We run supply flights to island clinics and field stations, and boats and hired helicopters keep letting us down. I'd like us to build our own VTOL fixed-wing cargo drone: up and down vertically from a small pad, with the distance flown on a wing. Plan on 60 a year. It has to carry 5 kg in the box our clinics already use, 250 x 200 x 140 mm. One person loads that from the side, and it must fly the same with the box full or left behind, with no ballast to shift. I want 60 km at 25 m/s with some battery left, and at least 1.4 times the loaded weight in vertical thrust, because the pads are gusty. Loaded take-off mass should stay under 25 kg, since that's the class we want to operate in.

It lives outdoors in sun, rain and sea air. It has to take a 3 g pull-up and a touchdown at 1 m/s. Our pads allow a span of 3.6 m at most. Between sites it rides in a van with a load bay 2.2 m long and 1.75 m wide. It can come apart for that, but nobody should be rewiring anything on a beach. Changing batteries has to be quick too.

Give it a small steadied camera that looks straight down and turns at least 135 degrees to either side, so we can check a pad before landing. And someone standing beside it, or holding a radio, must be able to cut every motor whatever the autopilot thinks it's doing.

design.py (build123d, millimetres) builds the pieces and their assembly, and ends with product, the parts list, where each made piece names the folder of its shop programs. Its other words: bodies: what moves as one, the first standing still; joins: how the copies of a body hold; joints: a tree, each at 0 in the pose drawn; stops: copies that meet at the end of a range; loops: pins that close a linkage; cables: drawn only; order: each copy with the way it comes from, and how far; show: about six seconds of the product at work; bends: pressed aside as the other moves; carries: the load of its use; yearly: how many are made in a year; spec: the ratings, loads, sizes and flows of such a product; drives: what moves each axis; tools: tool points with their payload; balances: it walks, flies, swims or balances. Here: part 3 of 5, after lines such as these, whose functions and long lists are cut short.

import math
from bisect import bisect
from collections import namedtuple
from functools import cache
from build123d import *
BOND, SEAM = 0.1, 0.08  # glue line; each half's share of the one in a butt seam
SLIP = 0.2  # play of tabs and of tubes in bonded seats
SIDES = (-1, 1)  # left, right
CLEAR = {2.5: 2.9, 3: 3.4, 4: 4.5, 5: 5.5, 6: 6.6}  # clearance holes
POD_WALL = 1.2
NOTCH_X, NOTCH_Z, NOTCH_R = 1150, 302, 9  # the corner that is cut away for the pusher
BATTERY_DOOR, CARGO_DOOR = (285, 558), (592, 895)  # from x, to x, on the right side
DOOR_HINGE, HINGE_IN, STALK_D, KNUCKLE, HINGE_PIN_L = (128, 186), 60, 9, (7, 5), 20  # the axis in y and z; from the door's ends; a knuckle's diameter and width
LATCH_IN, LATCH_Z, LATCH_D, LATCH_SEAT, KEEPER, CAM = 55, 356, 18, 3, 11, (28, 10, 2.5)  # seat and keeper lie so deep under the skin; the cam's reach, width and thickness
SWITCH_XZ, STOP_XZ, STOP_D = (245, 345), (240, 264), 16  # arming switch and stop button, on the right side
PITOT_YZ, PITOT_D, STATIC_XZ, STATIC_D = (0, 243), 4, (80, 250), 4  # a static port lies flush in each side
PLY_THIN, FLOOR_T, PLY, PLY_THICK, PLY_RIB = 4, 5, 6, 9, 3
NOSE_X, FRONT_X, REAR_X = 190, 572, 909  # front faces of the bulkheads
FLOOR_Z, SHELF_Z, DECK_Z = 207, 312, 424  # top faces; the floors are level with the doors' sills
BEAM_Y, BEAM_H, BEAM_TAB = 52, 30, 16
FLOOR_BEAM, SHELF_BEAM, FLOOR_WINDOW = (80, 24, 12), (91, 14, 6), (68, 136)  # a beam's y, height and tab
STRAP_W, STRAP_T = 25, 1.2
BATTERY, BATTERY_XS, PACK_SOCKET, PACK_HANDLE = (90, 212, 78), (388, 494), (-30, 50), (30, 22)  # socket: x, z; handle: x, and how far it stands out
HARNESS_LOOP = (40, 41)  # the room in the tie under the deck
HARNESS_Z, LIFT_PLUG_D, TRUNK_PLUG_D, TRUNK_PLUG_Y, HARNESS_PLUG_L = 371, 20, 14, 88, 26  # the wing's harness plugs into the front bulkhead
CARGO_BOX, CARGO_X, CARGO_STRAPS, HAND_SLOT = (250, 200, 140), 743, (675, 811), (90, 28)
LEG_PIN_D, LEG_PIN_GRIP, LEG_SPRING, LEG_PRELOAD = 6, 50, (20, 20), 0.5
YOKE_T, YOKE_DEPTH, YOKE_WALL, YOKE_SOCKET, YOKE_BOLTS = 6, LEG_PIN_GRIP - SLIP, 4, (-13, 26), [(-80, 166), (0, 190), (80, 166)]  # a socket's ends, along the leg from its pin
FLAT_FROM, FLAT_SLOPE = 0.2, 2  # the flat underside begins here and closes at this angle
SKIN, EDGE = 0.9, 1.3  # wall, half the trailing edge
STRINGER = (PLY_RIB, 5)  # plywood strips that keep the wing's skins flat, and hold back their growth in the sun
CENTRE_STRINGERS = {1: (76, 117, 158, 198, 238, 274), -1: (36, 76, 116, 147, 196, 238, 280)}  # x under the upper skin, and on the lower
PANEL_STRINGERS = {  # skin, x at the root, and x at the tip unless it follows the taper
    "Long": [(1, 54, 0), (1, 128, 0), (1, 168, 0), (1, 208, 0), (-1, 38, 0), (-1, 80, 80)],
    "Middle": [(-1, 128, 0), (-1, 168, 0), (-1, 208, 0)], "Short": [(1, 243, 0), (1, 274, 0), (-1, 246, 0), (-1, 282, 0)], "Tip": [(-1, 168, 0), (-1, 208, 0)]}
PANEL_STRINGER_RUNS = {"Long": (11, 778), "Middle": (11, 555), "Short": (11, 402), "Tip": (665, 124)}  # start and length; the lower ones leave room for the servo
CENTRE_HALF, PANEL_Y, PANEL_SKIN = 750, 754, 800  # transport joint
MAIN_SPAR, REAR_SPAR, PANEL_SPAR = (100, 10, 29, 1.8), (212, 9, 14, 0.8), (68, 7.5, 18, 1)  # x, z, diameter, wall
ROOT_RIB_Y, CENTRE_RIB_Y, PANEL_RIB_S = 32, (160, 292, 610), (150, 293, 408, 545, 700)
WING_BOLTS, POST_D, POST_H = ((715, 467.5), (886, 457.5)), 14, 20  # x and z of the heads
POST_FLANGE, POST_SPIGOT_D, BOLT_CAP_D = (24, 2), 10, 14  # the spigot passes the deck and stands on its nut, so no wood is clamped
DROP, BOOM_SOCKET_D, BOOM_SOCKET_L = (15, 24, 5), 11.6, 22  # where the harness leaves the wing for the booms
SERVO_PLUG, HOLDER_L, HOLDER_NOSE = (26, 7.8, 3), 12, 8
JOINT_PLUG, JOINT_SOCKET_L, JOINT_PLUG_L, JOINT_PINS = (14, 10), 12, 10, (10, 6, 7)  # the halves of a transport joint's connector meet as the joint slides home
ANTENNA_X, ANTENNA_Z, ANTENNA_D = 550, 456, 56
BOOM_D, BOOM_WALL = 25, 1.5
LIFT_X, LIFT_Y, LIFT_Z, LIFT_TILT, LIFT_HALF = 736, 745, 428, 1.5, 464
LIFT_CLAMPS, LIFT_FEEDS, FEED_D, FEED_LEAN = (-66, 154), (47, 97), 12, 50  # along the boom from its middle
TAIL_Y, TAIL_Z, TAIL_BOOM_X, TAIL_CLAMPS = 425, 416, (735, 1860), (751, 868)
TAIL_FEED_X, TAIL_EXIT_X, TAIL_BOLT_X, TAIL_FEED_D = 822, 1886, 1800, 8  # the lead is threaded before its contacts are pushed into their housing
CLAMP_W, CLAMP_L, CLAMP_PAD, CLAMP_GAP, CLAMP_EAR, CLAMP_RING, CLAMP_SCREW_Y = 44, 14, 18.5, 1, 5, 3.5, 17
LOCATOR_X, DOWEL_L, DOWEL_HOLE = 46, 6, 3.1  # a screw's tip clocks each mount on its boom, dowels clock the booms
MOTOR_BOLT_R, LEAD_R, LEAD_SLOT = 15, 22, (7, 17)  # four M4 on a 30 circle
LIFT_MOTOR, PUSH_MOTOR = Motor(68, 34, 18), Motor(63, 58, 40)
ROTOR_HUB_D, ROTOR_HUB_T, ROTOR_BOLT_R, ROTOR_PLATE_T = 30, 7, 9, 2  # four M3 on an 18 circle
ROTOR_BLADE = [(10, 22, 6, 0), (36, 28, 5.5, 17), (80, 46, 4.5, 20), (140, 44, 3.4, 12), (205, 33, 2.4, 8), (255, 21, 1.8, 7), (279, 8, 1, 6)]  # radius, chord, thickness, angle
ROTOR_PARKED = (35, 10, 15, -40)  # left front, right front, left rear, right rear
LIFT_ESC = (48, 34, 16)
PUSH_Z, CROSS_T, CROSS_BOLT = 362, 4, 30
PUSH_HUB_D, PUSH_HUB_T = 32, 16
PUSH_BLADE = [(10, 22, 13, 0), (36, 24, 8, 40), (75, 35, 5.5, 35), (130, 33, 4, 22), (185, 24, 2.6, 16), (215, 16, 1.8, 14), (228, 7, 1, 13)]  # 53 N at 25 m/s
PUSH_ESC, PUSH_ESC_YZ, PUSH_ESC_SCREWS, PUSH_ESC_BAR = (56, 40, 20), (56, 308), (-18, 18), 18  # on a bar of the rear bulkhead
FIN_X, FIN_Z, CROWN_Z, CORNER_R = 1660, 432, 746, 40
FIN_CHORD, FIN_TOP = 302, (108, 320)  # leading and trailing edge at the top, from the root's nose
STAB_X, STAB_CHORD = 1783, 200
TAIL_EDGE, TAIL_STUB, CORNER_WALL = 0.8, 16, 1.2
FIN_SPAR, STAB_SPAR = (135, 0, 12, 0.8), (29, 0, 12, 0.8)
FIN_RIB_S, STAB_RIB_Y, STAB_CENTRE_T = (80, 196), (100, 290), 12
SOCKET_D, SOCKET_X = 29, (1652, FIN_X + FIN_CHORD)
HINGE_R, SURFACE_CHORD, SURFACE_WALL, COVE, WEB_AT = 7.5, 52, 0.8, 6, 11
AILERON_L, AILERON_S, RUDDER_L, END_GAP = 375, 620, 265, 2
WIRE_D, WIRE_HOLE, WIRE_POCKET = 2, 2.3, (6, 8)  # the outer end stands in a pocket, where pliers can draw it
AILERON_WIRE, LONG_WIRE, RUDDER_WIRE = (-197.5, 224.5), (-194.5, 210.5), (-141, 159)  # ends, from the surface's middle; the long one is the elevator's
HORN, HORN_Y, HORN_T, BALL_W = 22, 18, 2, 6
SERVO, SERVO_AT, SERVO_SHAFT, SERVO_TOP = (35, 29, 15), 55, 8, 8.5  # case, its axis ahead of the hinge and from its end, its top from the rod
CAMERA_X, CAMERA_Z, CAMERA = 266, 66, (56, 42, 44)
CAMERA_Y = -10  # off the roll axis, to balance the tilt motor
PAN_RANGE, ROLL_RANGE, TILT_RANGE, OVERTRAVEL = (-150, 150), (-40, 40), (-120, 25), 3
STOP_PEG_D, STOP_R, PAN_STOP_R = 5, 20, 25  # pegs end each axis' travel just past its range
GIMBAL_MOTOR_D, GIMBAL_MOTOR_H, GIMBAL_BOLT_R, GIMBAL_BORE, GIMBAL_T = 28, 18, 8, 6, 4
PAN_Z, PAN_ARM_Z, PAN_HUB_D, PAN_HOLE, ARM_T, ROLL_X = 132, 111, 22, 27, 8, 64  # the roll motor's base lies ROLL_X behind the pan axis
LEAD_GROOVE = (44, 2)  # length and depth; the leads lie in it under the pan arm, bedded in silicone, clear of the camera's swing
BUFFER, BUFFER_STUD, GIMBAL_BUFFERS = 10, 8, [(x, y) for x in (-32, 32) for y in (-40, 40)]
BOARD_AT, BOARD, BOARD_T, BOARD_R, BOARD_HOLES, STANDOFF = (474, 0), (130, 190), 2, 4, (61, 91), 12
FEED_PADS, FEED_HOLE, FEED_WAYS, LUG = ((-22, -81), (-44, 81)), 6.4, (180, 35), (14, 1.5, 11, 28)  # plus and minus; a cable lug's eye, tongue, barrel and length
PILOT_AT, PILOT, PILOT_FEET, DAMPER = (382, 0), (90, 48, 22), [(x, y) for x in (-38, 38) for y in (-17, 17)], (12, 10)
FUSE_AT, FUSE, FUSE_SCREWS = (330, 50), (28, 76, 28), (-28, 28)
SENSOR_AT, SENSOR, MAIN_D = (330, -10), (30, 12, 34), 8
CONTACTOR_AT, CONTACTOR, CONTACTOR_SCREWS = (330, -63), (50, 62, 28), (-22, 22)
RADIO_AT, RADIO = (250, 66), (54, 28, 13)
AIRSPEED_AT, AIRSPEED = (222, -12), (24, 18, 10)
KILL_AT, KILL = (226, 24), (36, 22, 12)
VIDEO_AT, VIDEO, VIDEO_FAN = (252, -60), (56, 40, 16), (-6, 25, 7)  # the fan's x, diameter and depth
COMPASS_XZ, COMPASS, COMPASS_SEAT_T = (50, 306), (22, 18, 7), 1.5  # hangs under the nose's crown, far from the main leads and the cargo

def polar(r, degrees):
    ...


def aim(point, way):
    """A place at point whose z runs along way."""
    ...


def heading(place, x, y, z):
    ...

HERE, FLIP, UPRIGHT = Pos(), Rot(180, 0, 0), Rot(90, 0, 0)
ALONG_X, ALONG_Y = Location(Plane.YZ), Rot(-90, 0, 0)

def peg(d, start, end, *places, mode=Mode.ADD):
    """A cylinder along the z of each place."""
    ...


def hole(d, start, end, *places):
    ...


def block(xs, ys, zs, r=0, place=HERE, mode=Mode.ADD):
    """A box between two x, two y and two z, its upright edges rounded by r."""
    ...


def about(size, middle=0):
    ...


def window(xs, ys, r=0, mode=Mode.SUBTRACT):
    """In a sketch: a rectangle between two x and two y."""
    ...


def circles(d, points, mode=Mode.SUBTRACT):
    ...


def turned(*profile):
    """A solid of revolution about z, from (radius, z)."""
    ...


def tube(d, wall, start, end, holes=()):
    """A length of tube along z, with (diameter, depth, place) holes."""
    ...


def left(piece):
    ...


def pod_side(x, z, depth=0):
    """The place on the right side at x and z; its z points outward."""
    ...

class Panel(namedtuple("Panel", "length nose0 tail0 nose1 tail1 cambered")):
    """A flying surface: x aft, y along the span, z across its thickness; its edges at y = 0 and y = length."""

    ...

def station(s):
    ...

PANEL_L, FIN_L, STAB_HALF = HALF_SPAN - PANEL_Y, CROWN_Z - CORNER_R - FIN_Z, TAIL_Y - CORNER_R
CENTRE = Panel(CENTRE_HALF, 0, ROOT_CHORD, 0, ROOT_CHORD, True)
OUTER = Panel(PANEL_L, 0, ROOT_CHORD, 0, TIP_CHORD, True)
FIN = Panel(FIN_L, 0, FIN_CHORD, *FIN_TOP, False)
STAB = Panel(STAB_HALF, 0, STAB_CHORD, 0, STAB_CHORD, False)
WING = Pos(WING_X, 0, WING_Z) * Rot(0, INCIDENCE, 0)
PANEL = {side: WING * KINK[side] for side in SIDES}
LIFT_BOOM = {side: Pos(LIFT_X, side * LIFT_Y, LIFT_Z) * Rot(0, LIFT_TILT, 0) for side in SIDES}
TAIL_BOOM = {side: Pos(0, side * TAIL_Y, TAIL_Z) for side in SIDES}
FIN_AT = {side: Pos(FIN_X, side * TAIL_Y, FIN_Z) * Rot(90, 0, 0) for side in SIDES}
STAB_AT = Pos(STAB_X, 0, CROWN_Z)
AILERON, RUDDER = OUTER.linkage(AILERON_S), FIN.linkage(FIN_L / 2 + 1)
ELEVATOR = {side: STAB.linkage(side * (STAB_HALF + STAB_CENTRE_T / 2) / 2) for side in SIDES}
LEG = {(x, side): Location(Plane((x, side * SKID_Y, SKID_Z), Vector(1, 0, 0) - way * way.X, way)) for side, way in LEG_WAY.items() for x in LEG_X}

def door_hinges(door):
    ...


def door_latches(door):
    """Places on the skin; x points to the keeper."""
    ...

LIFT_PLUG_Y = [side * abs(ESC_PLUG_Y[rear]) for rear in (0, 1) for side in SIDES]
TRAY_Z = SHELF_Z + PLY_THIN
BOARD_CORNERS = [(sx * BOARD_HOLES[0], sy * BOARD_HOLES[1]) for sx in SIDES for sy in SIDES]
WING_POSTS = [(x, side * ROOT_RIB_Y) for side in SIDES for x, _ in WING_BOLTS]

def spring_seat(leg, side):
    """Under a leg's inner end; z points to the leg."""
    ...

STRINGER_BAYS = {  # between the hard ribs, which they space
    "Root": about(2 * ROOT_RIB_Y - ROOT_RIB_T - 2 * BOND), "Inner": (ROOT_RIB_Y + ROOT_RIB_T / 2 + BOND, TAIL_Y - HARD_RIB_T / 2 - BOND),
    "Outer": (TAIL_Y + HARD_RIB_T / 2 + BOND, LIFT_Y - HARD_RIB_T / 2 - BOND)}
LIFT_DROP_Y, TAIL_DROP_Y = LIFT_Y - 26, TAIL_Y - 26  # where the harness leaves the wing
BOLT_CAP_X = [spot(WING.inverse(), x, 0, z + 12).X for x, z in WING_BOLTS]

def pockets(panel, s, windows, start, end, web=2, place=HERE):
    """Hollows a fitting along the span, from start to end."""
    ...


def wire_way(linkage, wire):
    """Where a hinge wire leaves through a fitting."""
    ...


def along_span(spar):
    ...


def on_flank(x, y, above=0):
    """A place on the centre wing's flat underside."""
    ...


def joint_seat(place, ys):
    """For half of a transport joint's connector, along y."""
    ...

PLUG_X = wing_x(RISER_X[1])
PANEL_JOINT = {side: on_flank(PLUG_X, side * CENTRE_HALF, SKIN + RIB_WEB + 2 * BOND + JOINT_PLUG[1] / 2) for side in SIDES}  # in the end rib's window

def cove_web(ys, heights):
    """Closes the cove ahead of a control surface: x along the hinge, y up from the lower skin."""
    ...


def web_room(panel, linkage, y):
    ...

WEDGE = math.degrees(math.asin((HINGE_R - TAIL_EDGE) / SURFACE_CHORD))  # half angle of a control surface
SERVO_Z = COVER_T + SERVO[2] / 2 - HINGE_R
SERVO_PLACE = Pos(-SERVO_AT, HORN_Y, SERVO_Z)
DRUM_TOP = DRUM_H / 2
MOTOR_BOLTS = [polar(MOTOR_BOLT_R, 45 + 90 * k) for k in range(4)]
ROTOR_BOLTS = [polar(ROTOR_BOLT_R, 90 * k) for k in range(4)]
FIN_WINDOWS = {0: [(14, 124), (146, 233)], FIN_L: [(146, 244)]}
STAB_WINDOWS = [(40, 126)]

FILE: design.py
@cache
def make_fin_spar():
    return tube(*FIN_SPAR[2:], 0, FIN_L)


def make_tailplane_spar():
    return tube(*STAB_SPAR[2:], -STAB_HALF, STAB_HALF)


@cache
def make_fin_web():
    return cove_web(about(FIN_L - 2 * TAIL_STUB - 6), [web_room(FIN, RUDDER, 0)] * 2)


@cache
def make_tailplane_web():
    return cove_web(about(STAB_HALF - TAIL_STUB - STAB_CENTRE_T - 8), [web_room(STAB, ELEVATOR[1], 0)] * 2)


def tail_stub(panel, start, end):
    """What reaches in between the skins, ahead of the cove."""
    return Solid.make_loft([station(s) * panel.section(s, SKIN + BOND, panel.hinge(s, WEB_AT)) for s in (start, end)], True)


SOCKET_AXIS = Pos(-FIN_X, TAIL_Z - FIN_Z) * ALONG_X  # the boom, seen from the fin; its z is the aircraft's x
SOCKET_BOLT = Pos(TAIL_BOLT_X - FIN_X, TAIL_Z - FIN_Z)
SOCKET_BOSS = SOCKET_D / 2 + 2


@cache
def make_fin_socket():
    """Slides over the tail boom; the fin stands on it. A wall at the bottom of the bore holds the plug, which is fitted from behind."""
    rudder_foot, r, wall = -RUDDER_L / 2 - END_GAP, SOCKET_D / 2, TAIL_BOOM_X[1] + HOLDER_NOSE + SLIP
    with BuildPart() as socket:
        add(SOCKET_AXIS * turned((0, SOCKET_X[0]), (r - 0.2, SOCKET_X[0]), (r, SOCKET_X[0] + 6), (r, SOCKET_X[1] - 2), (r - 1.5, SOCKET_X[1]), (0, SOCKET_X[1])))
        extrude(station(-BOND) * Face(FIN.section(0)), 10, dir=(0, -1, 0))
        add(tail_stub(FIN, -1, TAIL_STUB))
        peg(8, rudder_foot - 6, rudder_foot, RUDDER * ALONG_Y)
        peg(10, -SOCKET_BOSS, SOCKET_BOSS, SOCKET_BOLT)
        pockets(FIN, TAIL_STUB, FIN_WINDOWS[0], 0.5, TAIL_STUB + 1, 1.5)
        hole(BOOM_D + 0.3, SOCKET_X[0], wall, SOCKET_AXIS)
        add(SOCKET_AXIS * Pos(0, 0, SOCKET_X[0]) * turned((0, 0), (BOOM_D / 2 + 0.9, 0), (BOOM_D / 2, 3), (0, 3)), mode=Mode.SUBTRACT)
        joint_seat(SOCKET_AXIS * Rot(0, 0, 90) * UPRIGHT, (wall, wall + JOINT_PLUG_L))
        hole(BOOM_D - 2 * BOOM_WALL, wall + JOINT_PLUG_L, SOCKET_X[1], SOCKET_AXIS)
        hole(BOOM_D, wall + JOINT_PLUG_L, SOCKET_X[1] - 12, SOCKET_AXIS)
        hole(FIN_SPAR[2] + SLIP, 0, TAIL_STUB, along_span(FIN_SPAR))
        hole(TAIL_FEED_D + 2, -10, 2, Pos(TAIL_EXIT_X - FIN_X, 0) * ALONG_Y)
        hole(4.2, -SOCKET_D, SOCKET_D, SOCKET_BOLT)
        hole(WIRE_HOLE, rudder_foot - 14, rudder_foot, RUDDER * ALONG_Y)
    return socket.part


@cache
def make_right_corner():
    """The elbow from the fin's top into the tailplane."""
    def bend(angle, depth=0):
        share = angle / 90
        nose, tail = (FIN_X + fin + (STAB_X + stab - FIN_X - fin) * share for fin, stab in zip(FIN_TOP, (0, STAB_CHORD)))
        panel, (out, up) = Panel(1, nose, tail, nose, tail, False), polar(1, angle)
        plane = Plane((0, STAB_HALF + CORNER_R * out, CROWN_Z - CORNER_R + CORNER_R * up), (1, 0, 0), (0, up, -out))
        return plane * panel.section(0, depth, panel.hinge(0, WEB_AT) if depth else None)

    fin, rudder_top = FIN_AT[1], RUDDER_L / 2 + END_GAP
    with BuildPart() as corner:
        add(Solid.make_loft([bend(angle) for angle in range(0, 91, 15)]))
        add(Solid.make_loft([bend(angle, CORNER_WALL) for angle in range(3, 88, 14)]), mode=Mode.SUBTRACT)
        add([fin * tail_stub(FIN, FIN_L - TAIL_STUB, FIN_L), STAB_AT * tail_stub(STAB, STAB_HALF - TAIL_STUB, STAB_HALF)])
        peg(8, rudder_top, rudder_top + 4, fin * RUDDER * ALONG_Y)
        pockets(FIN, FIN_L, FIN_WINDOWS[FIN_L], FIN_L - TAIL_STUB - 1, FIN_L + 4, 1.5, fin)
        pockets(STAB, 0, STAB_WINDOWS, STAB_HALF - TAIL_STUB - 1, STAB_HALF + 4, 1.5, STAB_AT)
        hole(FIN_SPAR[2] + SLIP, FIN_L - TAIL_STUB, FIN_L + BOND, fin * along_span(FIN_SPAR))
        hole(STAB_SPAR[2] + SLIP, STAB_HALF - TAIL_STUB, STAB_HALF + BOND, STAB_AT * along_span(STAB_SPAR))
        wire_way(fin * RUDDER, RUDDER_WIRE)
        wire_way(STAB_AT * ELEVATOR[1], LONG_WIRE)
    return corner.part


def make_left_corner():
    return left(make_right_corner())


def make_tailplane_centre_rib():
    """Takes the inner ends of both elevator wires."""
    half, wire = STAB_CENTRE_T / 2, Pos(STAB.hinge(0), 0) * ALONG_Y
    with BuildPart() as rib:
        add(STAB.body(-half, half))
        block((-1, STAB.hinge(0, COVE - 0.5)), about(20), about(40), mode=Mode.SUBTRACT)
        extrude(station(-half) * Face(STAB.section(0, SKIN + BOND, STAB.hinge(0, 2))), STAB_CENTRE_T, dir=(0, 1, 0))
        pockets(STAB, 0, STAB_WINDOWS, -half, half)
        hole(STAB_SPAR[2] + SLIP, -half, half, along_span(STAB_SPAR))
        hole(WIRE_HOLE, -half, half, wire)
    return rib.part


# ---------------------------------------------------------------- Camera gimbal, drawn about the crossing of its axes

GIMBAL = Pos(CAMERA_X, 0, CAMERA_Z)
GIMBAL_BOLTS = [Pos(*polar(GIMBAL_BOLT_R, angle)) for angle in (60, 180, 300)]
PAN_MOTOR = Pos(0, 0, PAN_Z - CAMERA_Z + GIMBAL_MOTOR_H) * FLIP  # each motor's base; its rotor lies along z
ROLL_MOTOR = Pos(ROLL_X, 0) * Rot(0, -90, 0) * Rot(0, 0, 180)
TILT_MOTOR = Pos(0, CAMERA_Y + CAMERA[1] / 2 + GIMBAL_T + GIMBAL_MOTOR_H) * Rot(90, 0, 0)
ROTOR_FACE = Pos(0, 0, GIMBAL_MOTOR_H)
PAN_SCREW_SEAT, TILT_SCREW_SEAT, CRADLE_T = 15.6, 1.5, 2.5
LUG_T, ROLL_ARM_H, PAN_ARM_W = 3, 20, 18
LUG_TOP = FLOOR_Z + BUFFER + LUG_T - CAMERA_Z
CAMERA_AT = Pos(0, CAMERA_Y)
CAMERA_SCREWS = [Pos(x, 0, -CAMERA[2] / 2) * FLIP for x in (-12, 12)]


def motor_holes(face, reach, seat=0):
    """Three bolt holes, counterbored from their seat on, and the way for the leads, from a motor's face along its z."""
    hole(CLEAR[2.5], 0, reach, *(face * bolt for bolt in GIMBAL_BOLTS))
    if seat:
        hole(5, seat, reach, *(face * bolt for bolt in GIMBAL_BOLTS))
    hole(GIMBAL_BORE, 0, reach, face)


def stop_pegs(motor, travel, arm):
    """On the arm that carries a motor: two pegs that meet the next arm, so wide, at both ends of its travel about the motor's z from its x."""
    beside = OVERTRAVEL + math.degrees(math.asin((arm + STOP_PEG_D) / 2 / STOP_R))
    for angle in (travel[0] - beside, travel[1] + beside):
        block((GIMBAL_MOTOR_D / 2 - 3, STOP_R + STOP_PEG_D / 2 + 1), about(STOP_PEG_D + 2), (-ARM_T, 0), 3, motor * Rot(0, 0, angle))
        peg(STOP_PEG_D, 0, GIMBAL_MOTOR_H + GIMBAL_T - 1, motor * Pos(*polar(STOP_R, angle)))


def make_gimbal_base():
    """Stands on four buffers on the battery floor, and lifts out once their knurled nuts are off; the pan motor hangs under its cup."""
    seat = PAN_MOTOR.position.Z
    with BuildPart() as base:
        block(about(2 * GIMBAL_BUFFERS[-1][0] + 12), about(2 * GIMBAL_BUFFERS[-1][1] + 12), (LUG_TOP - LUG_T, LUG_TOP), 6)
        peg(GIMBAL_MOTOR_D + 4, seat, LUG_TOP)
        hole(GIMBAL_MOTOR_D, seat + GIMBAL_T, LUG_TOP)
        motor_holes(PAN_MOTOR, -GIMBAL_T)
        hole(CLEAR[3], 0, LUG_TOP, *(Pos(*p) for p in GIMBAL_BUFFERS))
    return base.part


def make_pan_arm():
    """Runs aft close under the belly, then down to the roll motor."""
    under, hub, back = PAN_ARM_Z - CAMERA_Z, PAN_MOTOR * ROTOR_FACE, ROLL_X + ARM_T
    with BuildPart() as arm:
        with BuildSketch(Plane.XZ) as side:
            Polygon((0, under), (ROLL_X, under), (ROLL_X, 0), (back, 0), (back, under + ARM_T), (0, under + ARM_T), align=None)
            fillet(side.vertices().sort_by_distance((ROLL_X, under, 0))[0], 8)
            fillet(side.vertices().sort_by_distance((back, under + ARM_T, 0))[0], 8 + ARM_T)
        extrude(amount=PAN_ARM_W / 2, both=True)
        peg(PAN_HUB_D, under, hub.position.Z)
        peg(GIMBAL_MOTOR_D, 0, -ARM_T, ROLL_MOTOR)
        stop_pegs(Location(Plane(ROLL_MOTOR.position, (0, 1, 0), (-1, 0, 0))), ROLL_RANGE, ROLL_ARM_H)
        motor_holes(hub, hub.position.Z - under, PAN_SCREW_SEAT)
        motor_holes(ROLL_MOTOR, -ARM_T, -GIMBAL_T)
        block((0, LEAD_GROOVE[0]), about(GIMBAL_BORE), (under, under + LEAD_GROOVE[1]), mode=Mode.SUBTRACT)
        hole(GIMBAL_BORE, ROLL_X - 10, back, ALONG_X * Pos(0, under - 10))  # the leads pass to the back
    return arm.part


def make_roll_arm():
    """Reaches round the camera's right side to the tilt motor."""
    back, out = ROLL_X - GIMBAL_MOTOR_H, TILT_MOTOR.position.Y
    with BuildPart() as arm:
        with BuildSketch() as plan:
            Polygon((back, 0), (back, out + ARM_T), (0, out + ARM_T), (0, out), (back - ARM_T, out), (back - ARM_T, 0), align=None)
            fillet(plan.vertices().sort_by_distance((back - ARM_T, out, 0))[0], 14)
            fillet(plan.vertices().sort_by_distance((back, out + ARM_T, 0))[0], 14 + ARM_T)
        extrude(amount=ROLL_ARM_H / 2, both=True)
        peg(GIMBAL_MOTOR_D, 0, ARM_T, ROLL_MOTOR * ROTOR_FACE)
        peg(GIMBAL_MOTOR_D, 0, -ARM_T, TILT_MOTOR)
        stop_pegs(Location(Plane(TILT_MOTOR.position, (0, 0, -1), (0, -1, 0))), (-TILT_RANGE[1], -TILT_RANGE[0]), GIMBAL_MOTOR_D)
        motor_holes(ROLL_MOTOR * ROTOR_FACE, ARM_T, GIMBAL_T)
        motor_holes(TILT_MOTOR, -ARM_T, -GIMBAL_T)
        hole(GIMBAL_BORE, out - 2, out + ARM_T, Pos(20, 0) * ALONG_Y)  # the leads pass to the outside
    return arm.part


def make_camera_cradle():
    side, under, face = CAMERA_Y + CAMERA[1] / 2, -CAMERA[2] / 2, TILT_MOTOR * ROTOR_FACE
    with BuildPart() as cradle:
        peg(GIMBAL_MOTOR_D, 0, GIMBAL_T, face)
        block(about(GIMBAL_MOTOR_D), (side, side + GIMBAL_T), (under - CRADLE_T, 0))
        block(about(34), (CAMERA_Y - 6, side + GIMBAL_T), (under - CRADLE_T, under), 3)
        motor_holes(face, GIMBAL_T, TILT_SCREW_SEAT)
        hole(CLEAR[2.5], 0, 3, *(CAMERA_AT * screw for screw in CAMERA_SCREWS))
    return cradle.part

def make_power_board():
    with BuildPart() as board:
        with BuildSketch():
            RectangleRounded(*BOARD, BOARD_R)
            circles(3.2, BOARD_CORNERS)
            circles(FEED_HOLE, FEED_PADS)
        extrude(amount=BOARD_T)
    return board.part


# ---------------------------------------------------------------- Bought units

BEARING, MOTOR_THREAD, MOTOR_TEETH, MOTOR_POLES = (8, 16, 5), 5.5, 18, 22  # 688 bearings
CASE_THREAD = 10


@cache
def make_motor_base(motor):
    """The foot of an outrunner, with its bearing tube; the mounting face is z = 0."""
    top = motor.height - 6.5
    with BuildPart() as base:
        add(turned((0, 0), (motor.d / 2 - 4, 0), (motor.d / 2 - 1, 4.5), (MOTOR_BOLT_R + 4, 4.5), (MOTOR_BOLT_R + 4, MOTOR_THREAD), (11, MOTOR_THREAD), (11, top), (0, top)))
        hole(BEARING[1] - 3, 0, top)
        hole(BEARING[1], 0, 2 + BEARING[2])
        hole(BEARING[1], top - BEARING[2], top)
        for angle in range(0, 360, 90):  # lead window and drains
            block(about(LEAD_SLOT[0], LEAD_R), about(LEAD_SLOT[1]), (0, 6), 3, Rot(0, 0, angle), Mode.SUBTRACT)
        hole(4, 0, MOTOR_THREAD, *(Pos(*p) for p in MOTOR_BOLTS))
    return base.part


@cache
def make_motor_windings(motor):
    r = motor.d / 2 - 4.3
    with BuildPart() as stator:
        with BuildSketch(Plane.XY.offset(8)):
            Circle(15.5)
            with PolarLocations(0, MOTOR_TEETH):
                window((15, r), about(3), mode=Mode.ADD)
                window((r - 1.5, r), about(7), mode=Mode.ADD)
            Circle(11, mode=Mode.SUBTRACT)
        extrude(amount=motor.stack)
        with BuildSketch(Plane.XY.offset(6)):
            with PolarLocations(20.75, MOTOR_TEETH):
                Rectangle(8.5, 5.4)
        extrude(amount=motor.stack + 4)
    return stator.part


@cache
def make_motor_bell(motor):
    """Can, magnets and shaft; the lift motor's seat has four M3, the pusher's an M8 stud."""
    r, seat, shaft, top = motor.d / 2, motor.height, BEARING[0] / 2 - 0.02, motor.height - 6.45
    with BuildPart() as bell:
        add(turned((0, 0.5), (5, 0.5), (5, 1.95), (shaft, 1.95), (shaft, top), (5, top), (5, seat - 5.5), (r - 1.8, seat - 5.5), (r - 1.8, 5.5),
                   (r, 5.5), (r, seat - 5), (r - 2, seat - 3), (14, seat - 3), (13, seat), (0, seat)))
        with BuildSketch(Plane.XY.offset(8)):
            with PolarLocations(r - 2.6, MOTOR_POLES):
                Rectangle(2, 6)
        extrude(amount=motor.stack)
        hole(10, seat - 6, seat, *(Pos(*polar(21, angle)) for angle in range(30, 360, 60)))
        if motor == LIFT_MOTOR:
            peg(4, seat, seat + 4)
            hole(3, seat - MOTOR_THREAD, seat, *(Pos(*p) for p in ROTOR_BOLTS))
        else:
            peg(8, seat, seat + PUSH_HUB_T + 14)
    return bell.part


@cache
def make_motor_bearing():
    return tube(BEARING[1], (BEARING[1] - BEARING[0]) / 2, 0, BEARING[2])


def propeller(blade, hub_d, hub_t, hand, holes):
    """Two blades on a hub under z = 0; it pulls toward +z when it turns the way of hand about z."""
    with BuildPart() as prop:
        for r, chord, thickness, angle in blade:
            with BuildSketch(Plane((r, 0, -hub_t / 2), (0, 1, 0), (1, 0, 0))):
                Ellipse(chord / 2, thickness / 2, rotation=hand * angle)
        one = loft()
        add(Rot(0, 0, 180) * one)
        peg(hub_d, -hub_t, 0)
        for d, centres in holes:
            hole(d, -hub_t, 0, *(Pos(*p) for p in centres))
    return prop.part


@cache
def make_rotor(hand):
    return propeller(ROTOR_BLADE, ROTOR_HUB_D, ROTOR_HUB_T, hand, [(4.05, [(0, 0)]), (3.1, ROTOR_BOLTS)])


def make_pusher_propeller():
    return propeller(PUSH_BLADE, PUSH_HUB_D, PUSH_HUB_T, -1, [(8.05, [(0, 0)])])


def make_spinner_nut():
    with BuildPart() as nut:
        with BuildSketch(Plane.XZ):
            with BuildLine():
                dome = EllipticalCenterArc((0, 3), PUSH_HUB_D / 2 - 1, 21, start_angle=0, arc_size=90)
                Polyline(dome @ 1, (0, 0), (PUSH_HUB_D / 2 - 1, 0), dome @ 0)
            make_face()
        revolve(axis=Axis.Z)
        hole(8, 0, 16)
        hole(3, -20, 20, Pos(0, 0, 19) * ALONG_Y)  # for the tommy bar
    return nut.part


def housing(size, r=2, threads=(), sockets=(), fins=0):
    """A case that stands on z = 0, with M3 holes in its underside, sockets (x, y, length, width) in its top, or fins."""
    with BuildPart() as case:
        block(about(size[0]), about(size[1]), (0, size[2]), r)
        for x, y, length, width in sockets:
            block(about(length, x), about(width, y), (size[2] - 3, size[2]), mode=Mode.SUBTRACT)
        if fins:
            with Locations((0, 0, size[2])), GridLocations(size[0] / (fins + 1), 1, fins, 1):
                Box(2.5, size[1], 8, mode=Mode.SUBTRACT)
        if threads:
            hole(3, 0, CASE_THREAD, *(Pos(*p) for p in threads))
    return case.part


@cache
def make_lift_controller():
    """The phase leads plug into its underside, the supply into its end."""
    with BuildPart() as controller:
        add(housing(LIFT_ESC, 4))
        block(about(8, 14), about(18), (0, 3), mode=Mode.SUBTRACT)
        block(about(6, LIFT_ESC[0] / 2), about(18), (1.5, 12), mode=Mode.SUBTRACT)
    return controller.part


def make_pusher_controller():
    return housing(PUSH_ESC, 2, [(x, 0) for x in PUSH_ESC_SCREWS], fins=9)


def make_autopilot():
    return housing(PILOT, 4, sockets=[(x, y, 14, 4) for x in (-30, -10, 10, 30) for y in (-18, 18)] + [(39, 0, 5, 26), (-39, 0, 5, 10)])


def make_radio():
    return housing(RADIO, 3, sockets=[(18, 0, 4, 12)])


def make_compass():
    return housing(COMPASS, 2, sockets=[(6, 0, 4, 9)])


@cache
def make_damper():
    with BuildPart() as pad:
        peg(DAMPER[0], 0, DAMPER[1])
    return pad.part


def make_kill_receiver():
    return housing(KILL, 2, sockets=[(10, -5, 9, 4), (10, 5, 6, 4)])


def make_video_transmitter():
    """Its two antennas point forward. A fan in its top blows out between fins on both sides."""
    x, d, depth = VIDEO_FAN
    with BuildPart() as transmitter:
        add(housing(VIDEO, 3, sockets=[(20, y, 4, 9) for y in (-10, 10)]))
        with Locations((x, 0, VIDEO[2])), GridLocations(4, 1, 6, 1):
            Box(2.5, VIDEO[1], 2 * depth, mode=Mode.SUBTRACT)
        hole(d, VIDEO[2] - depth, VIDEO[2], Pos(x, 0))
        peg(d / 2, VIDEO[2] - depth, VIDEO[2] - 1, Pos(x, 0))  # the fan's hub
        peg(6, -VIDEO[0] / 2 - 26, -VIDEO[0] / 2, *(ALONG_X * Pos(y, VIDEO[2] / 2) for y in (-13, 13)))
    return transmitter.part


def make_airspeed_sensor():
    with BuildPart() as sensor:
        add(housing(AIRSPEED, 1, sockets=[(7, 0, 4, 9)]))
        peg(2.5, AIRSPEED[2], AIRSPEED[2] + 5, Pos(-6, -4), Pos(-6, 4))
    return sensor.part


MAIN_Z = STANDOFF + BOARD_T + LUG[2] / 2  # the main leads, above the tray


def make_current_sensor():
    with BuildPart() as sensor:
        add(housing(SENSOR, 2, sockets=[(0, 0, 9, 4)]))
        hole(MAIN_D + 4, *about(SENSOR[1]), Pos(0, 0, MAIN_Z) * ALONG_Y)
    return sensor.part


def make_fuse_holder():
    """The lugs are bolted to its studs under the cover."""
    return housing(FUSE, 4, [(0, y) for y in FUSE_SCREWS], [(0, 24, 10, 6)])


def make_contactor():
    """The lugs are bolted to its studs under the cover."""
    return housing(CONTACTOR, 3, [(0, y) for y in CONTACTOR_SCREWS], [(-12, 20, 9, 4), (12, 20, 6, 4)])


@cache
def make_cable_lug():
    eye, tongue, barrel, length = LUG
    with BuildPart() as lug:
        peg(eye, 0, tongue)
        block((0, eye), about(barrel), (0, tongue))
        peg(barrel, 10, length, Pos(0, 0, barrel / 2) * ALONG_X)
        hole(MAIN_D, 13, length, Pos(0, 0, barrel / 2) * ALONG_X)
        hole(FEED_HOLE, 0, tongue)
    return lug.part


def make_gimbal_controller():
    return housing((36, 22, 7), 2, sockets=[(0, -7, 20, 4)])


PACK_PINS, PACK_PLUG = (22, 10, 12), (28, 16, 20)  # across, high and along the pack


@cache
def make_pack_plug():
    """Angled; its leads leave upward. The pack's face is y = 0."""
    with BuildPart() as plug:
        block(about(PACK_PINS[0] - 0.1), about(PACK_PINS[1] - 0.1), (-PACK_PINS[2], 0), 4, ALONG_Y)
        block(about(PACK_PLUG[0]), about(PACK_PLUG[1]), (0, PACK_PLUG[2]), 3, ALONG_Y)
    return plug.part


@cache
def make_harness_socket(d):
    """Its flange lies on the bulkhead, at z = 0."""
    return turned((0, -14), (d / 2, -14), (d / 2, 0), (d / 2 + 2, 0), (d / 2 + 2, 2), (d / 2 - 2, 2), (d / 2 - 2, -8), (0, -8))


@cache
def make_harness_plug(d):
    return turned((0, -8), (d / 2 - 2.05, -8), (d / 2 - 2.05, 2), (d / 2, 2), (d / 2, HARNESS_PLUG_L - 8), (d / 2 - 3, HARNESS_PLUG_L), (0, HARNESS_PLUG_L))


@cache
def make_joint_socket():
    """Its face is y = 0."""
    with BuildPart() as socket:
        block(about(JOINT_PLUG[0]), about(JOINT_PLUG[1]), (-JOINT_SOCKET_L, 0), 2, ALONG_Y)
        block(about(JOINT_PINS[0] + SLIP), about(JOINT_PINS[1] + SLIP), (-JOINT_PINS[2] - 1, 0), 1, ALONG_Y, Mode.SUBTRACT)
    return socket.part


@cache
def make_joint_plug():
    with BuildPart() as plug:
        block(about(JOINT_PINS[0]), about(JOINT_PINS[1]), (-JOINT_PINS[2], SLIP), 1.5, ALONG_Y)
        chamfer(plug.edges().group_by(Axis.Y)[0], 1)
        block(about(JOINT_PLUG[0]), about(JOINT_PLUG[1]), (SLIP, SLIP + JOINT_PLUG_L), 2, ALONG_Y)
    return plug.part


@cache
def make_servo_plug():
    return housing(SERVO_PLUG, 0.5)


@cache
def make_boom_socket():
    """Its flange lies on the skin's inside; the angled plug hangs below."""
    r, low = BOOM_SOCKET_D / 2, -SKIN - BOOM_SOCKET_L
    return turned((0, low), (r - 2, low), (r, low + 2), (r, 0), (r + 4, 0), (r + 4, 1.5), (r - 2, 1.5), (r - 2, 6), (0, 6))


@cache
def make_wing_grommet():
    """Oval; the skin's outside is z = 0."""
    length, width, r = DROP
    with BuildPart() as grommet:
        for grow, zs in ((2, (-1, 0)), (0.3, (0, SKIN)), (1, (SKIN, SKIN + 1))):
            block(about(length + 2 * grow), about(width + 2 * grow), zs, r + grow)
        block(about(length - 2), about(width - 2), (-1, SKIN + 1), r - 1, mode=Mode.SUBTRACT)
    return grommet.part


def make_harness_tie():
    """A cable tie in its mount, which is bonded under z = 0."""
    width, height = HARNESS_LOOP
    with BuildPart() as tie:
        block(about(19), about(19), (-2.5, 0), 2)
        block(about(width + 2.4), (-height - 4.2, -1.8), about(4.8), 6.2, ALONG_X)
        block(about(width), (-height - 3, -3), about(4.8), 5, ALONG_X, Mode.SUBTRACT)
    return tie.part


@cache
def make_battery():
    """Socket and handle are on the end that faces the door."""
    face, (x, out) = BATTERY[1] / 2, PACK_HANDLE
    with BuildPart() as pack:
        Box(*BATTERY, align=(Align.CENTER, Align.CENTER, Align.MIN))
        fillet(pack.edges(), 4)
        block(about(PACK_PINS[0]), about(PACK_PINS[1]), (-PACK_PINS[2], 0), 4, Pos(PACK_SOCKET[0], face, PACK_SOCKET[1]) * ALONG_Y, Mode.SUBTRACT)
        block((face - 10, face + out), (14, 72), about(12, x), 8, ALONG_X)
        block((face, face + out - 4), (18, 68), about(12, x), 4, ALONG_X, Mode.SUBTRACT)
    return pack.part


def make_cargo_box():
    with BuildPart() as box:
        block(about(CARGO_BOX[0]), about(CARGO_BOX[1]), (0, CARGO_BOX[2]), 6)
        block(about(CARGO_BOX[0] - 4), about(CARGO_BOX[1] - 4), (2, CARGO_BOX[2]), 4, mode=Mode.SUBTRACT)
        block(about(HAND_SLOT[0]), about(HAND_SLOT[1], CARGO_BOX[2] - 40), about(CARGO_BOX[1]), 12, Location(Plane.XZ), Mode.SUBTRACT)
    return box.part


@cache
def make_strap(half, height):
    """Webbing over a load of that half width and height, through the floor and bonded under it, so that it stays when undone; the buckle faces the door."""
    with BuildPart() as strap:
        with BuildSketch(Plane.YZ):
            window(about(2 * (half + STRAP_T)), (-FLOOR_T - STRAP_T, height + STRAP_T), mode=Mode.ADD)
            window(about(2 * half), (-FLOOR_T, height))
        extrude(amount=STRAP_W / 2, both=True)
        block(about(STRAP_W + 5), (height - 60, height - 30), (-half - 8, -half - 0.5), 3, Location(Plane.XZ))  # cam buckle
    return strap.part


def make_antenna():
    with BuildPart() as puck:
        peg(ANTENNA_D, 0, 11)
        fillet(puck.edges().sort_by(Axis.Z)[-1], 8)
    return puck.part


def make_pitot_tube():
    return tube(PITOT_D, 1, 0, 60)


@cache
def make_static_port():
    """Flush with the skin at z = 0; its flange is bonded inside."""
    r, under = STATIC_D / 2, -POD_WALL - SLIP
    return turned((0.5, 0), (r, 0), (r, under), (7, under), (7, under - 1), (1.25, under - 1), (1.25, -9), (0.5, -9))


def make_arming_switch():
    return turned((0, -18), (6, -18), (6, 0), (7, 0), (7, 1), (6, 1.6), (0, 1.6))


def make_stop_button():
    r = STOP_D / 2
    with BuildPart() as button:
        add(turned((0, -28), (r - 1, -28), (r - 1, -10), (r, -10), (r, 0), (10, 0), (10, 5), (6.5, 5), (6.5, 13), (15, 13), (15, 27), (0, 27)))
        fillet(button.edges().sort_by(Axis.Z)[-1], 7)
    return button.part


@cache
def make_latch_housing():
    """Its flange is bonded inside the door; two lugs end the cam's quarter turn."""
    r, seat, back, lug = LATCH_D / 2, -LATCH_SEAT - BOND, BOND - KEEPER, CAM[1] / 2 + 1.55
    with BuildPart() as case:
        add(turned((4.05, 0.5), (r, 0.5), (r, seat), (r + 4, seat), (r + 4, seat - 2), (r - 2, seat - 2), (r - 2, back), (4.05, back)))
        peg(3, seat - 2, -KEEPER - CAM[2], Pos(8, -lug), Pos(-lug, 8))
    return case.part


@cache
def make_latch_cam():
    """Wing knob, shaft and cam; the cam points along x when shut."""
    (reach, width, thickness), top = CAM, -KEEPER - 0.02
    with BuildPart() as cam:
        add(turned((0, top), (4, top), (4, 0.6), (LATCH_D / 2 - 0.5, 0.6), (LATCH_D / 2 - 0.5, 2.5), (0, 2.5)))
        block(about(LATCH_D - 2), about(3), (2.5, 11), 1.4)
        block((-width / 2, reach), about(width), (top - thickness, top), width / 2 - 0.1)
    return cam.part


@cache
def make_leg_pin():
    """Its shoulder is z = 0; a sprung ball stands out beyond the grip."""
    r, tip = LEG_PIN_D / 2, -LEG_PIN_GRIP - 7
    with BuildPart() as pin:
        add(turned((0, tip), (r - 0.9, tip), (r, tip + 0.9), (r, 0), (5, 0), (5, 2), (1.75, 2), (1.75, 10), (0, 10)))
        with Locations((r - 0.7, 0, -LEG_PIN_GRIP - 1.25)):
            Sphere(1.25)
        with Locations(Pos(0, 0, 19) * UPRIGHT):
            Torus(11.75, 0.75)
    return pin.part


@cache
def make_leg_spring():
    """Drawn at its free length, into the leg that bears on it."""
    with BuildPart() as spring:
        peg(LEG_SPRING[0], 0, LEG_SPRING[1])
    return spring.part


@cache
def make_bolt_cap():
    """Its shank is squeezed by the hole; the skin's outside is z = 0."""
    r = BOLT_CAP_D / 2 + 0.3
    return turned((0, -2.2), (r - 0.6, -2.2), (r, -1.6), (r, 0), (r + 1.7, 0), (r + 1.2, 0.7), (0, 0.9))


def make_camera():
    with BuildPart() as camera:
        Box(*CAMERA)
        fillet(camera.edges().filter_by(Axis.Y), 9)
        peg(36, 0, -CAMERA[0] / 2 - 10, ALONG_X)
        hole(30, -CAMERA[0] / 2 - 7, -CAMERA[0], ALONG_X)
        hole(2.5, 0, -5, *CAMERA_SCREWS)
    return camera.part


@cache
def make_gimbal_stator():
    """Base, winding and angle sensor of a hollow-shaft gimbal motor."""
    r, bore = GIMBAL_MOTOR_D / 2, GIMBAL_BORE / 2
    with BuildPart() as stator:
        add(turned((bore + 2, 0), (r, 0), (r, 5), (r - 2.5, 5), (r - 2.5, GIMBAL_MOTOR_H - 5.3), (bore + 1, GIMBAL_MOTOR_H - 5.3), (bore + 1, 2), (bore + 2, 2)))
        hole(2.5, 0, 5, *GIMBAL_BOLTS)
    return stator.part


@cache
def make_gimbal_rotor():
    r, bore, top = GIMBAL_MOTOR_D / 2, GIMBAL_BORE / 2, GIMBAL_MOTOR_H
    with BuildPart() as rotor:
        add(turned((bore, 0.5), (bore + 1.8, 0.5), (bore + 1.8, 1.95), (bore + 0.97, 1.95), (bore + 0.97, top - 5.25), (r - 2.2, top - 5.25), (r - 2.2, 5.5), (r, 5.5), (r, top - 1), (r - 1, top), (bore, top)))
        hole(2.5, top - 5, top, *GIMBAL_BOLTS)
    return rotor.part


@cache
def make_buffer():
    """Gel buffer with an M3 stud above and a tapped hole below; it keeps the rotors' shake from the camera."""
    return turned((1.5, 0), (BUFFER / 2, 0), (BUFFER / 2, BUFFER), (1.5, BUFFER), (1.5, BUFFER + BUFFER_STUD), (0, BUFFER + BUFFER_STUD), (0, 5), (1.5, 5))


@cache
def make_tube_plug(d, wall):
    """Its shank is squeezed by the tube."""
    r, grip = d / 2, d / 2 - wall + 0.2
    return turned((0, -10), (grip - 0.7, -10), (grip, -9), (grip, 0), (r, 0), (r, 1.5), (0.7 * r, 3.5), (0, 4))


@cache
def make_grommet(d):
    """For a hole of that size in a boom."""
    r, bore = d / 2 + 0.15, d / 2 - 1
    return turned((bore, -4), (r - 0.5, -4), (r, -3.5), (r, 0), (r + 1.5, 0), (r + 1.5, 1), (bore + 0.5, 1.5), (bore, 1))


# ---------------------------------------------------------------- Standard parts

def shank(d, length):
    return [(0, -length), (0.38 * d, -length), (d / 2, 0.12 * d - length)]


def headed(profile, key, top, depth):
    with BuildPart() as screw:
        add(turned(*profile, (0, top)))
        with BuildSketch(Plane.XY.offset(top)):
            RegularPolygon(key / 2, 6, major_radius=False)
        extrude(amount=-depth, mode=Mode.SUBTRACT)
    return screw.part


@cache
def make_cap_screw(d, length):
    """ISO 4762"""
    head, key = {2.5: (4.5, 2), 3: (5.5, 2.5), 4: (7, 3), 5: (8.5, 4), 6: (10, 5)}[d]
    return headed([*shank(d, length), (d / 2, 0), (head / 2, 0), (head / 2, 0.9 * d), (0.45 * head, d)], key, d, 0.55 * d)


@cache
def make_button_screw(d, length):
    """ISO 7380"""
    r, top, key = 0.95 * d, 0.55 * d, {3: 2, 4: 2.5, 5: 3}[d]
    return headed([*shank(d, length), (d / 2, 0), (r, 0), (r, 0.15 * top), (0.9 * r, 0.4 * top), (0.4 * r, top)], key, top, 0.6 * top)


@cache
def make_countersunk_screw(d, length):
    """ISO 10642"""
    return headed([*shank(d, length), (d / 2, -0.62 * d), (1.12 * d, 0)], {3: 2, 4: 2.5, 5: 3}[d], 0, 0.44 * d)


@cache
def make_tapping_screw():
    with BuildPart() as screw:
        add(turned((0, -6.5), (0.2, -6.5), (1.1, -4.7), (1.1, 0), (2.1, 0), (2.1, 1.1), (1.4, 1.8), (0, 1.8)))
        with Locations(Pos(0, 0, 1.8), Pos(0, 0, 1.8) * Rot(0, 0, 90)):
            Box(2.2, 0.5, 1.9, mode=Mode.SUBTRACT)
    return screw.part


@cache
def make_thumb_screw():
    return turned(*shank(4, 14), (2, 0), (7.5, 0), (8, 0.5), (8, 3), (7.5, 3.5), (0, 3.5))


@cache
def make_threaded_rod(length):
    return turned(*shank(3, length), (1.5, -0.36), (1.14, 0), (0, 0))


@cache
def make_dowel(length=DOWEL_L):
    return turned((0, 0), (1.2, 0), (1.5, 0.3), (1.5, length - 0.3), (1.2, length), (0, length))


@cache
def make_knurled_nut():
    """DIN 466"""
    return turned((1.5, 0), (3, 0), (3, 3.9), (6, 3.9), (6, 6.9), (1.5, 6.9))


@cache
def make_hexagon(d, flats, height, collar=0):
    """A nut or standoff; a lock nut has a collar."""
    with BuildPart() as nut:
        with BuildSketch():
            RegularPolygon(flats / 2, 6, major_radius=False)
        extrude(amount=height)
        if collar:
            peg(0.93 * flats, height, height + collar)
        hole(d, 0, height + collar)
    return nut.part


@cache
def make_ring(bore, d, start, end):
    """A washer or an insert."""
    return tube(d, (d - bore) / 2, start, end)


@cache
def make_nut_plate(d, flange):
    """A steel nut whose flange is bonded to the back of a panel."""
    return turned((d / 2, 0), (flange / 2, 0), (flange / 2, 1), (0.75 * d + 0.5, 1), (0.75 * d, 1.5), (0.75 * d, d), (d / 2, d))


# ---------------------------------------------------------------- Where every copy stands

FORWARD = Rot(0, -90, 0)
OUTWARD = {side: Rot(0, 0, 90 - 90 * side) for side in SIDES}  # turns a piece of the right side for the left

MOUNTS = [LIFT_BOOM[side] * Pos(end * LIFT_HALF, 0) * Rot(0, 0, 90 + 90 * end) for end in SIDES for side in SIDES]  # front pair, then rear pair
ROTOR_HANDS = (-1, 1, 1, -1)  # 1: anticlockwise from above
LIFT_BASES = [mount * Pos(0, 0, -DRUM_TOP) * FLIP for mount in MOUNTS]
LIFT_BELLS = [base * Rot(0, 0, angle) for base, angle in zip(LIFT_BASES, ROTOR_PARKED)]
LIFT_SEATS = [bell * Pos(0, 0, LIFT_MOTOR.height) for bell in LIFT_BELLS]
CROSS = Pos(NOTCH_X, 0, PUSH_Z) * ALONG_X
PUSH_BASE = CROSS * Pos(0, 0, CROSS_T)
PUSH_SEAT = PUSH_BASE * Pos(0, 0, PUSH_MOTOR.height)
PUSH_ESC_AT = Pos(REAR_X + PLY, *PUSH_ESC_YZ) * ALONG_X
CLAMPS = [boom * Pos(x - CLAMP_L / 2, 0) * ALONG_X for booms, xs in ((LIFT_BOOM, LIFT_CLAMPS), (TAIL_BOOM, TAIL_CLAMPS)) for boom in booms.values() for x in xs]
YOKE_FACES = [Pos(x, 0) * ALONG_X * Pos(*p) for x in (FRONT_X, REAR_X) for p in YOKE_BOLTS]
LOADS = [*((x, BATTERY) for x in BATTERY_XS), (CARGO_X, CARGO_BOX)]
DOORS = {"Battery": BATTERY_DOOR, "Cargo": CARGO_DOOR}
LATCHES = [latch for opening in DOORS.values() for latch in door_latches(opening)]
HINGES = [hinge for opening in DOORS.values() for hinge in door_hinges(opening)]
SWITCH, STOP, STATIC = pod_side(*SWITCH_XZ), pod_side(*STOP_XZ), pod_side(*STATIC_XZ)
STATIC_PORTS = [aim(*(Vector(v.X, side * v.Y, v.Z) for v in (STATIC.position, heading(STATIC, 0, 0, 1)))) for side in SIDES]
JOINERS = [WING * Pos(MAIN_SPAR[0], side * PANEL_Y, MAIN_SPAR[1]) * OUTWARD[side] for side in SIDES]
SOCKET_BOLTS = [FIN_AT[side] * SOCKET_BOLT for side in SIDES]
GIMBAL_MOTORS = [GIMBAL * motor for motor in (PAN_MOTOR, ROLL_MOTOR, TILT_MOTOR)]
GIMBAL_CONTROLLER = GIMBAL * Pos(0, -30, LUG_TOP)
BOARD_PLACE = Pos(*BOARD_AT, TRAY_Z + STANDOFF)
LUGS = [BOARD_PLACE * Pos(*pad, BOARD_T) * Rot(0, 0, way) for pad, way in zip(FEED_PADS, FEED_WAYS)]
PILOT_PLACE = Pos(*PILOT_AT, TRAY_Z + DAMPER[1]) * Rot(0, 0, 90)
COMPASS_PLACE = Pos(COMPASS_XZ[0], 0, COMPASS_XZ[1]) * FLIP
PACK_PLUGS = [Pos(x + PACK_SOCKET[0], BATTERY[1] / 2, FLOOR_Z + PACK_SOCKET[1]) for x in BATTERY_XS]
LIFT_SOCKETS = [Pos(FRONT_X + PLY, y, HARNESS_Z) * ALONG_X for y in LIFT_PLUG_Y]
TRUNK_SOCKETS = [Pos(FRONT_X + PLY, side * TRUNK_PLUG_Y, HARNESS_Z) * ALONG_X for side in SIDES]
BOOM_ENDS = [TAIL_BOOM[side] * Pos(TAIL_BOOM_X[1], 0) * ALONG_X for side in SIDES]
PANEL_PLUGS = [PANEL_JOINT[side] * OUTWARD[side] for side in SIDES]
TAIL_PLUGS = [end * Pos(0, 0, HOLDER_NOSE) * UPRIGHT for end in BOOM_ENDS]
BOOM_SOCKETS = [on_flank(PLUG_X, side * TAIL_DROP_Y, SKIN + BOND) for side in SIDES]

SURFACES = [f"{side} {kind}" for kind in ("aileron", "rudder", "elevator") for side in ("left", "right")]
LINKAGES = [*(PANEL[side] * OUTER.linkage(AILERON_S, side) for side in SIDES), *(FIN_AT[side] * RUDDER for side in SIDES), *(STAB_AT * ELEVATOR[side] for side in SIDES)]
DROOPS = [Rot(0, angle, 0) for angle in (WEDGE, WEDGE, *[FLAT_SLOPE] * 4)]  # of a surface's middle plane against the flank
FLAPS = [linkage * droop for linkage, droop in zip(LINKAGES, DROOPS)]
ARMS = [linkage * SERVO_PLACE * droop for linkage, droop in zip(LINKAGES, DROOPS)]
ARM_PINS, HORN_PINS = [arm * Pos(0, 0, -HORN) for arm in ARMS], [flap * Pos(0, HORN_Y, -HORN) for flap in FLAPS]
ROD_L, ROD_THREAD = math.hypot(SERVO_AT, SERVO_Z), 30
RODS = [pin * droop.inverse() * Rot(0, math.degrees(math.atan2(SERVO_Z, SERVO_AT)), 0) for pin, droop in zip(ARM_PINS, DROOPS)]
ROD_ENDS = [rod * end for rod in RODS for end in (Rot(0, -90, 0), Pos(ROD_L, 0) * Rot(0, 90, 0))]
WEB_FOOT = Pos(-WEB_AT - PLY_RIB / 2, 0, SKIN + BOND - HINGE_R)
WEB_STANDING = Pos(-PLY_RIB / 2, 0) * ALONG_X


def rib_places(frames, ys, thickness):
    return [frames[side] * Pos(0, side * y + thickness / 2) * UPRIGHT for y in ys for side in SIDES]


def stringer_place(frame, place, side=1):
    """A stringer that starts at a place of the right side, or at its image on the left."""
    point, along, inward = (Vector(v.X, side * v.Y, v.Z) for v in (place.position, heading(place, 0, 1, 0), heading(place, 0, 0, 1)))
    return frame * Location(Plane(point, along, along.cross(inward))) * Pos(0, 0, -STRINGER[0] / 2)


# For each kind of stringer: (wing, 0 in the centre, else the panel's side; skin; place)
STRINGERS = {name: [(0, skin, stringer_place(WING, CENTRE.stringer(start, skin, x), side))
                    for side in ([1] if name == "Root" else SIDES) for skin in ([1] if name == "Root" else SIDES) for x in CENTRE_STRINGERS[skin]]
             for name, (start, _) in STRINGER_BAYS.items()}
STRINGERS |= {name: [(side, line[0], stringer_place(PANEL[side], OUTER.stringer(start, *line), side)) for side in SIDES for line in PANEL_STRINGERS[name]]
              for name, (start, _) in PANEL_STRINGER_RUNS.items()}


def on_crest(x, y):
    """A place on the centre wing's upper skin."""
    top = lambda x: CENTRE.height(0, x, 1)
    return WING * aim((x, y, top(x)), (top(x - 0.5) - top(x + 0.5), 0, 1))


def bearing_places(base, motor):
    return [base * Pos(0, 0, z) for z in (2, motor.height - 6.5 - BEARING[2])]


SEAM_STRIPS = [f"{bay} {edge} strip" for bay in ("Nose", "Battery", "Cargo", "Tail") for edge in ("crown", "belly")]
BOTH_WINGS, BOTH_STABS = dict.fromkeys(SIDES, WING), dict.fromkeys(SIDES, STAB_AT)
AT = {
    "Left shell": [HERE], "Right shell": [HERE], "Battery door": [HERE], "Cargo door": [HERE],
    "Battery door frame": [HERE], "Cargo door frame": [HERE], "Battery door seal": [HERE], "Cargo door seal": [HERE],
    "Door hinge pin": [hinge * ALONG_X * Pos(0, 0, -HINGE_PIN_L / 2) for hinge in HINGES], "Latch housing": LATCHES, "Latch cam": LATCHES,
    **{name: [HERE] for name in SEAM_STRIPS},
    "Nose bulkhead": [Pos(NOSE_X, 0) * ALONG_X], "Front bulkhead": [Pos(FRONT_X, 0) * ALONG_X], "Rear bulkhead": [Pos(REAR_X, 0) * ALONG_X],
    "Firewall": [Pos(NOTCH_X - PLY_THICK, 0) * ALONG_X], "Firewall ring": [HERE], "Tail deck": [HERE],
    "Battery floor": [Pos(0, 0, FLOOR_Z - FLOOR_T)], "Cargo floor": [Pos(0, 0, FLOOR_Z - FLOOR_T)], "Shelf": [Pos(0, 0, SHELF_Z - PLY_THIN)],
    **{f"{name} beam": [Pos(0, side * sizes[0] + PLY_THIN / 2, top) * UPRIGHT for side in SIDES]
       for name, sizes, top in (("Battery", FLOOR_BEAM, FLOOR_Z - FLOOR_T), ("Cargo", FLOOR_BEAM, FLOOR_Z - FLOOR_T), ("Shelf", SHELF_BEAM, SHELF_Z - PLY_THIN))},
    "Load guide": [Pos(x + end * size[0] / 2, -size[1] / 2, FLOOR_Z) * (HERE if end > 0 else Pos(0, 0, PLY) * Rot(0, 180, 0)) for x, size in LOADS for end in SIDES],
    "Wing deck": [Pos(0, 0, DECK_Z - PLY_THICK)],
    "Deck beam": [Pos(0, side * BEAM_Y + PLY / 2, DECK_Z - PLY_THICK - BEAM_H / 2) * UPRIGHT for side in SIDES],
    "Deck nut": [Pos(*p, DECK_Z - PLY_THICK) * FLIP for p in WING_POSTS],
    "Harness tie": [Pos(WING_BOLTS[0][0], 0, DECK_Z - PLY_THICK)],
    "Wing post": [Pos(*p, DECK_Z) for p in WING_POSTS],
    "Front wing bolt": [Pos(WING_BOLTS[0][0], side * ROOT_RIB_Y, WING_BOLTS[0][1]) for side in SIDES],

    "Rear wing bolt": [Pos(WING_BOLTS[1][0], side * ROOT_RIB_Y, WING_BOLTS[1][1]) for side in SIDES],
    "Bolt cap": [on_crest(x, side * ROOT_RIB_Y) for side in SIDES for x in BOLT_CAP_X],
    "Inlet hood": [HERE], "Wing saddle": [HERE], "Saddle seal": [HERE], "Antenna pad": [HERE], "Satellite receiver": [Pos(ANTENNA_X, 0, ANTENNA_Z)],
    "Nose cap": [HERE], "Pitot tube": [aim((-1, *PITOT_YZ), (1, 0, 0))], "Static port": STATIC_PORTS, "Compass": [COMPASS_PLACE],
    "Stop button": [STOP * Pos(0, 0, 0.03)], "Stop nut": [STOP * Pos(0, 0, -POD_WALL - 0.1) * FLIP],
    "Arming switch": [SWITCH * Pos(0, 0, 0.03)], "Switch nut": [SWITCH * Pos(0, 0, -POD_WALL - 0.2) * FLIP],

    "Leg yoke": [Pos(x - FRONT_X, 0) for x in (FRONT_X, REAR_X)],
    "Yoke washer": [*(face * Pos(0, 0, PLY) for face in YOKE_FACES), *(face * Pos(0, 0, -YOKE_T) * FLIP for face in YOKE_FACES)],
    "Yoke bolt": [face * Pos(0, 0, PLY + 1) for face in YOKE_FACES],
    "Yoke nut": [face * Pos(0, 0, -YOKE_T - 1) * FLIP for face in YOKE_FACES],
    "Leg": list(LEG.values()), "Skid tee": list(LEG.values()),
    "Leg spring": [spring_seat(leg, side) for (_, side), leg in LEG.items()],
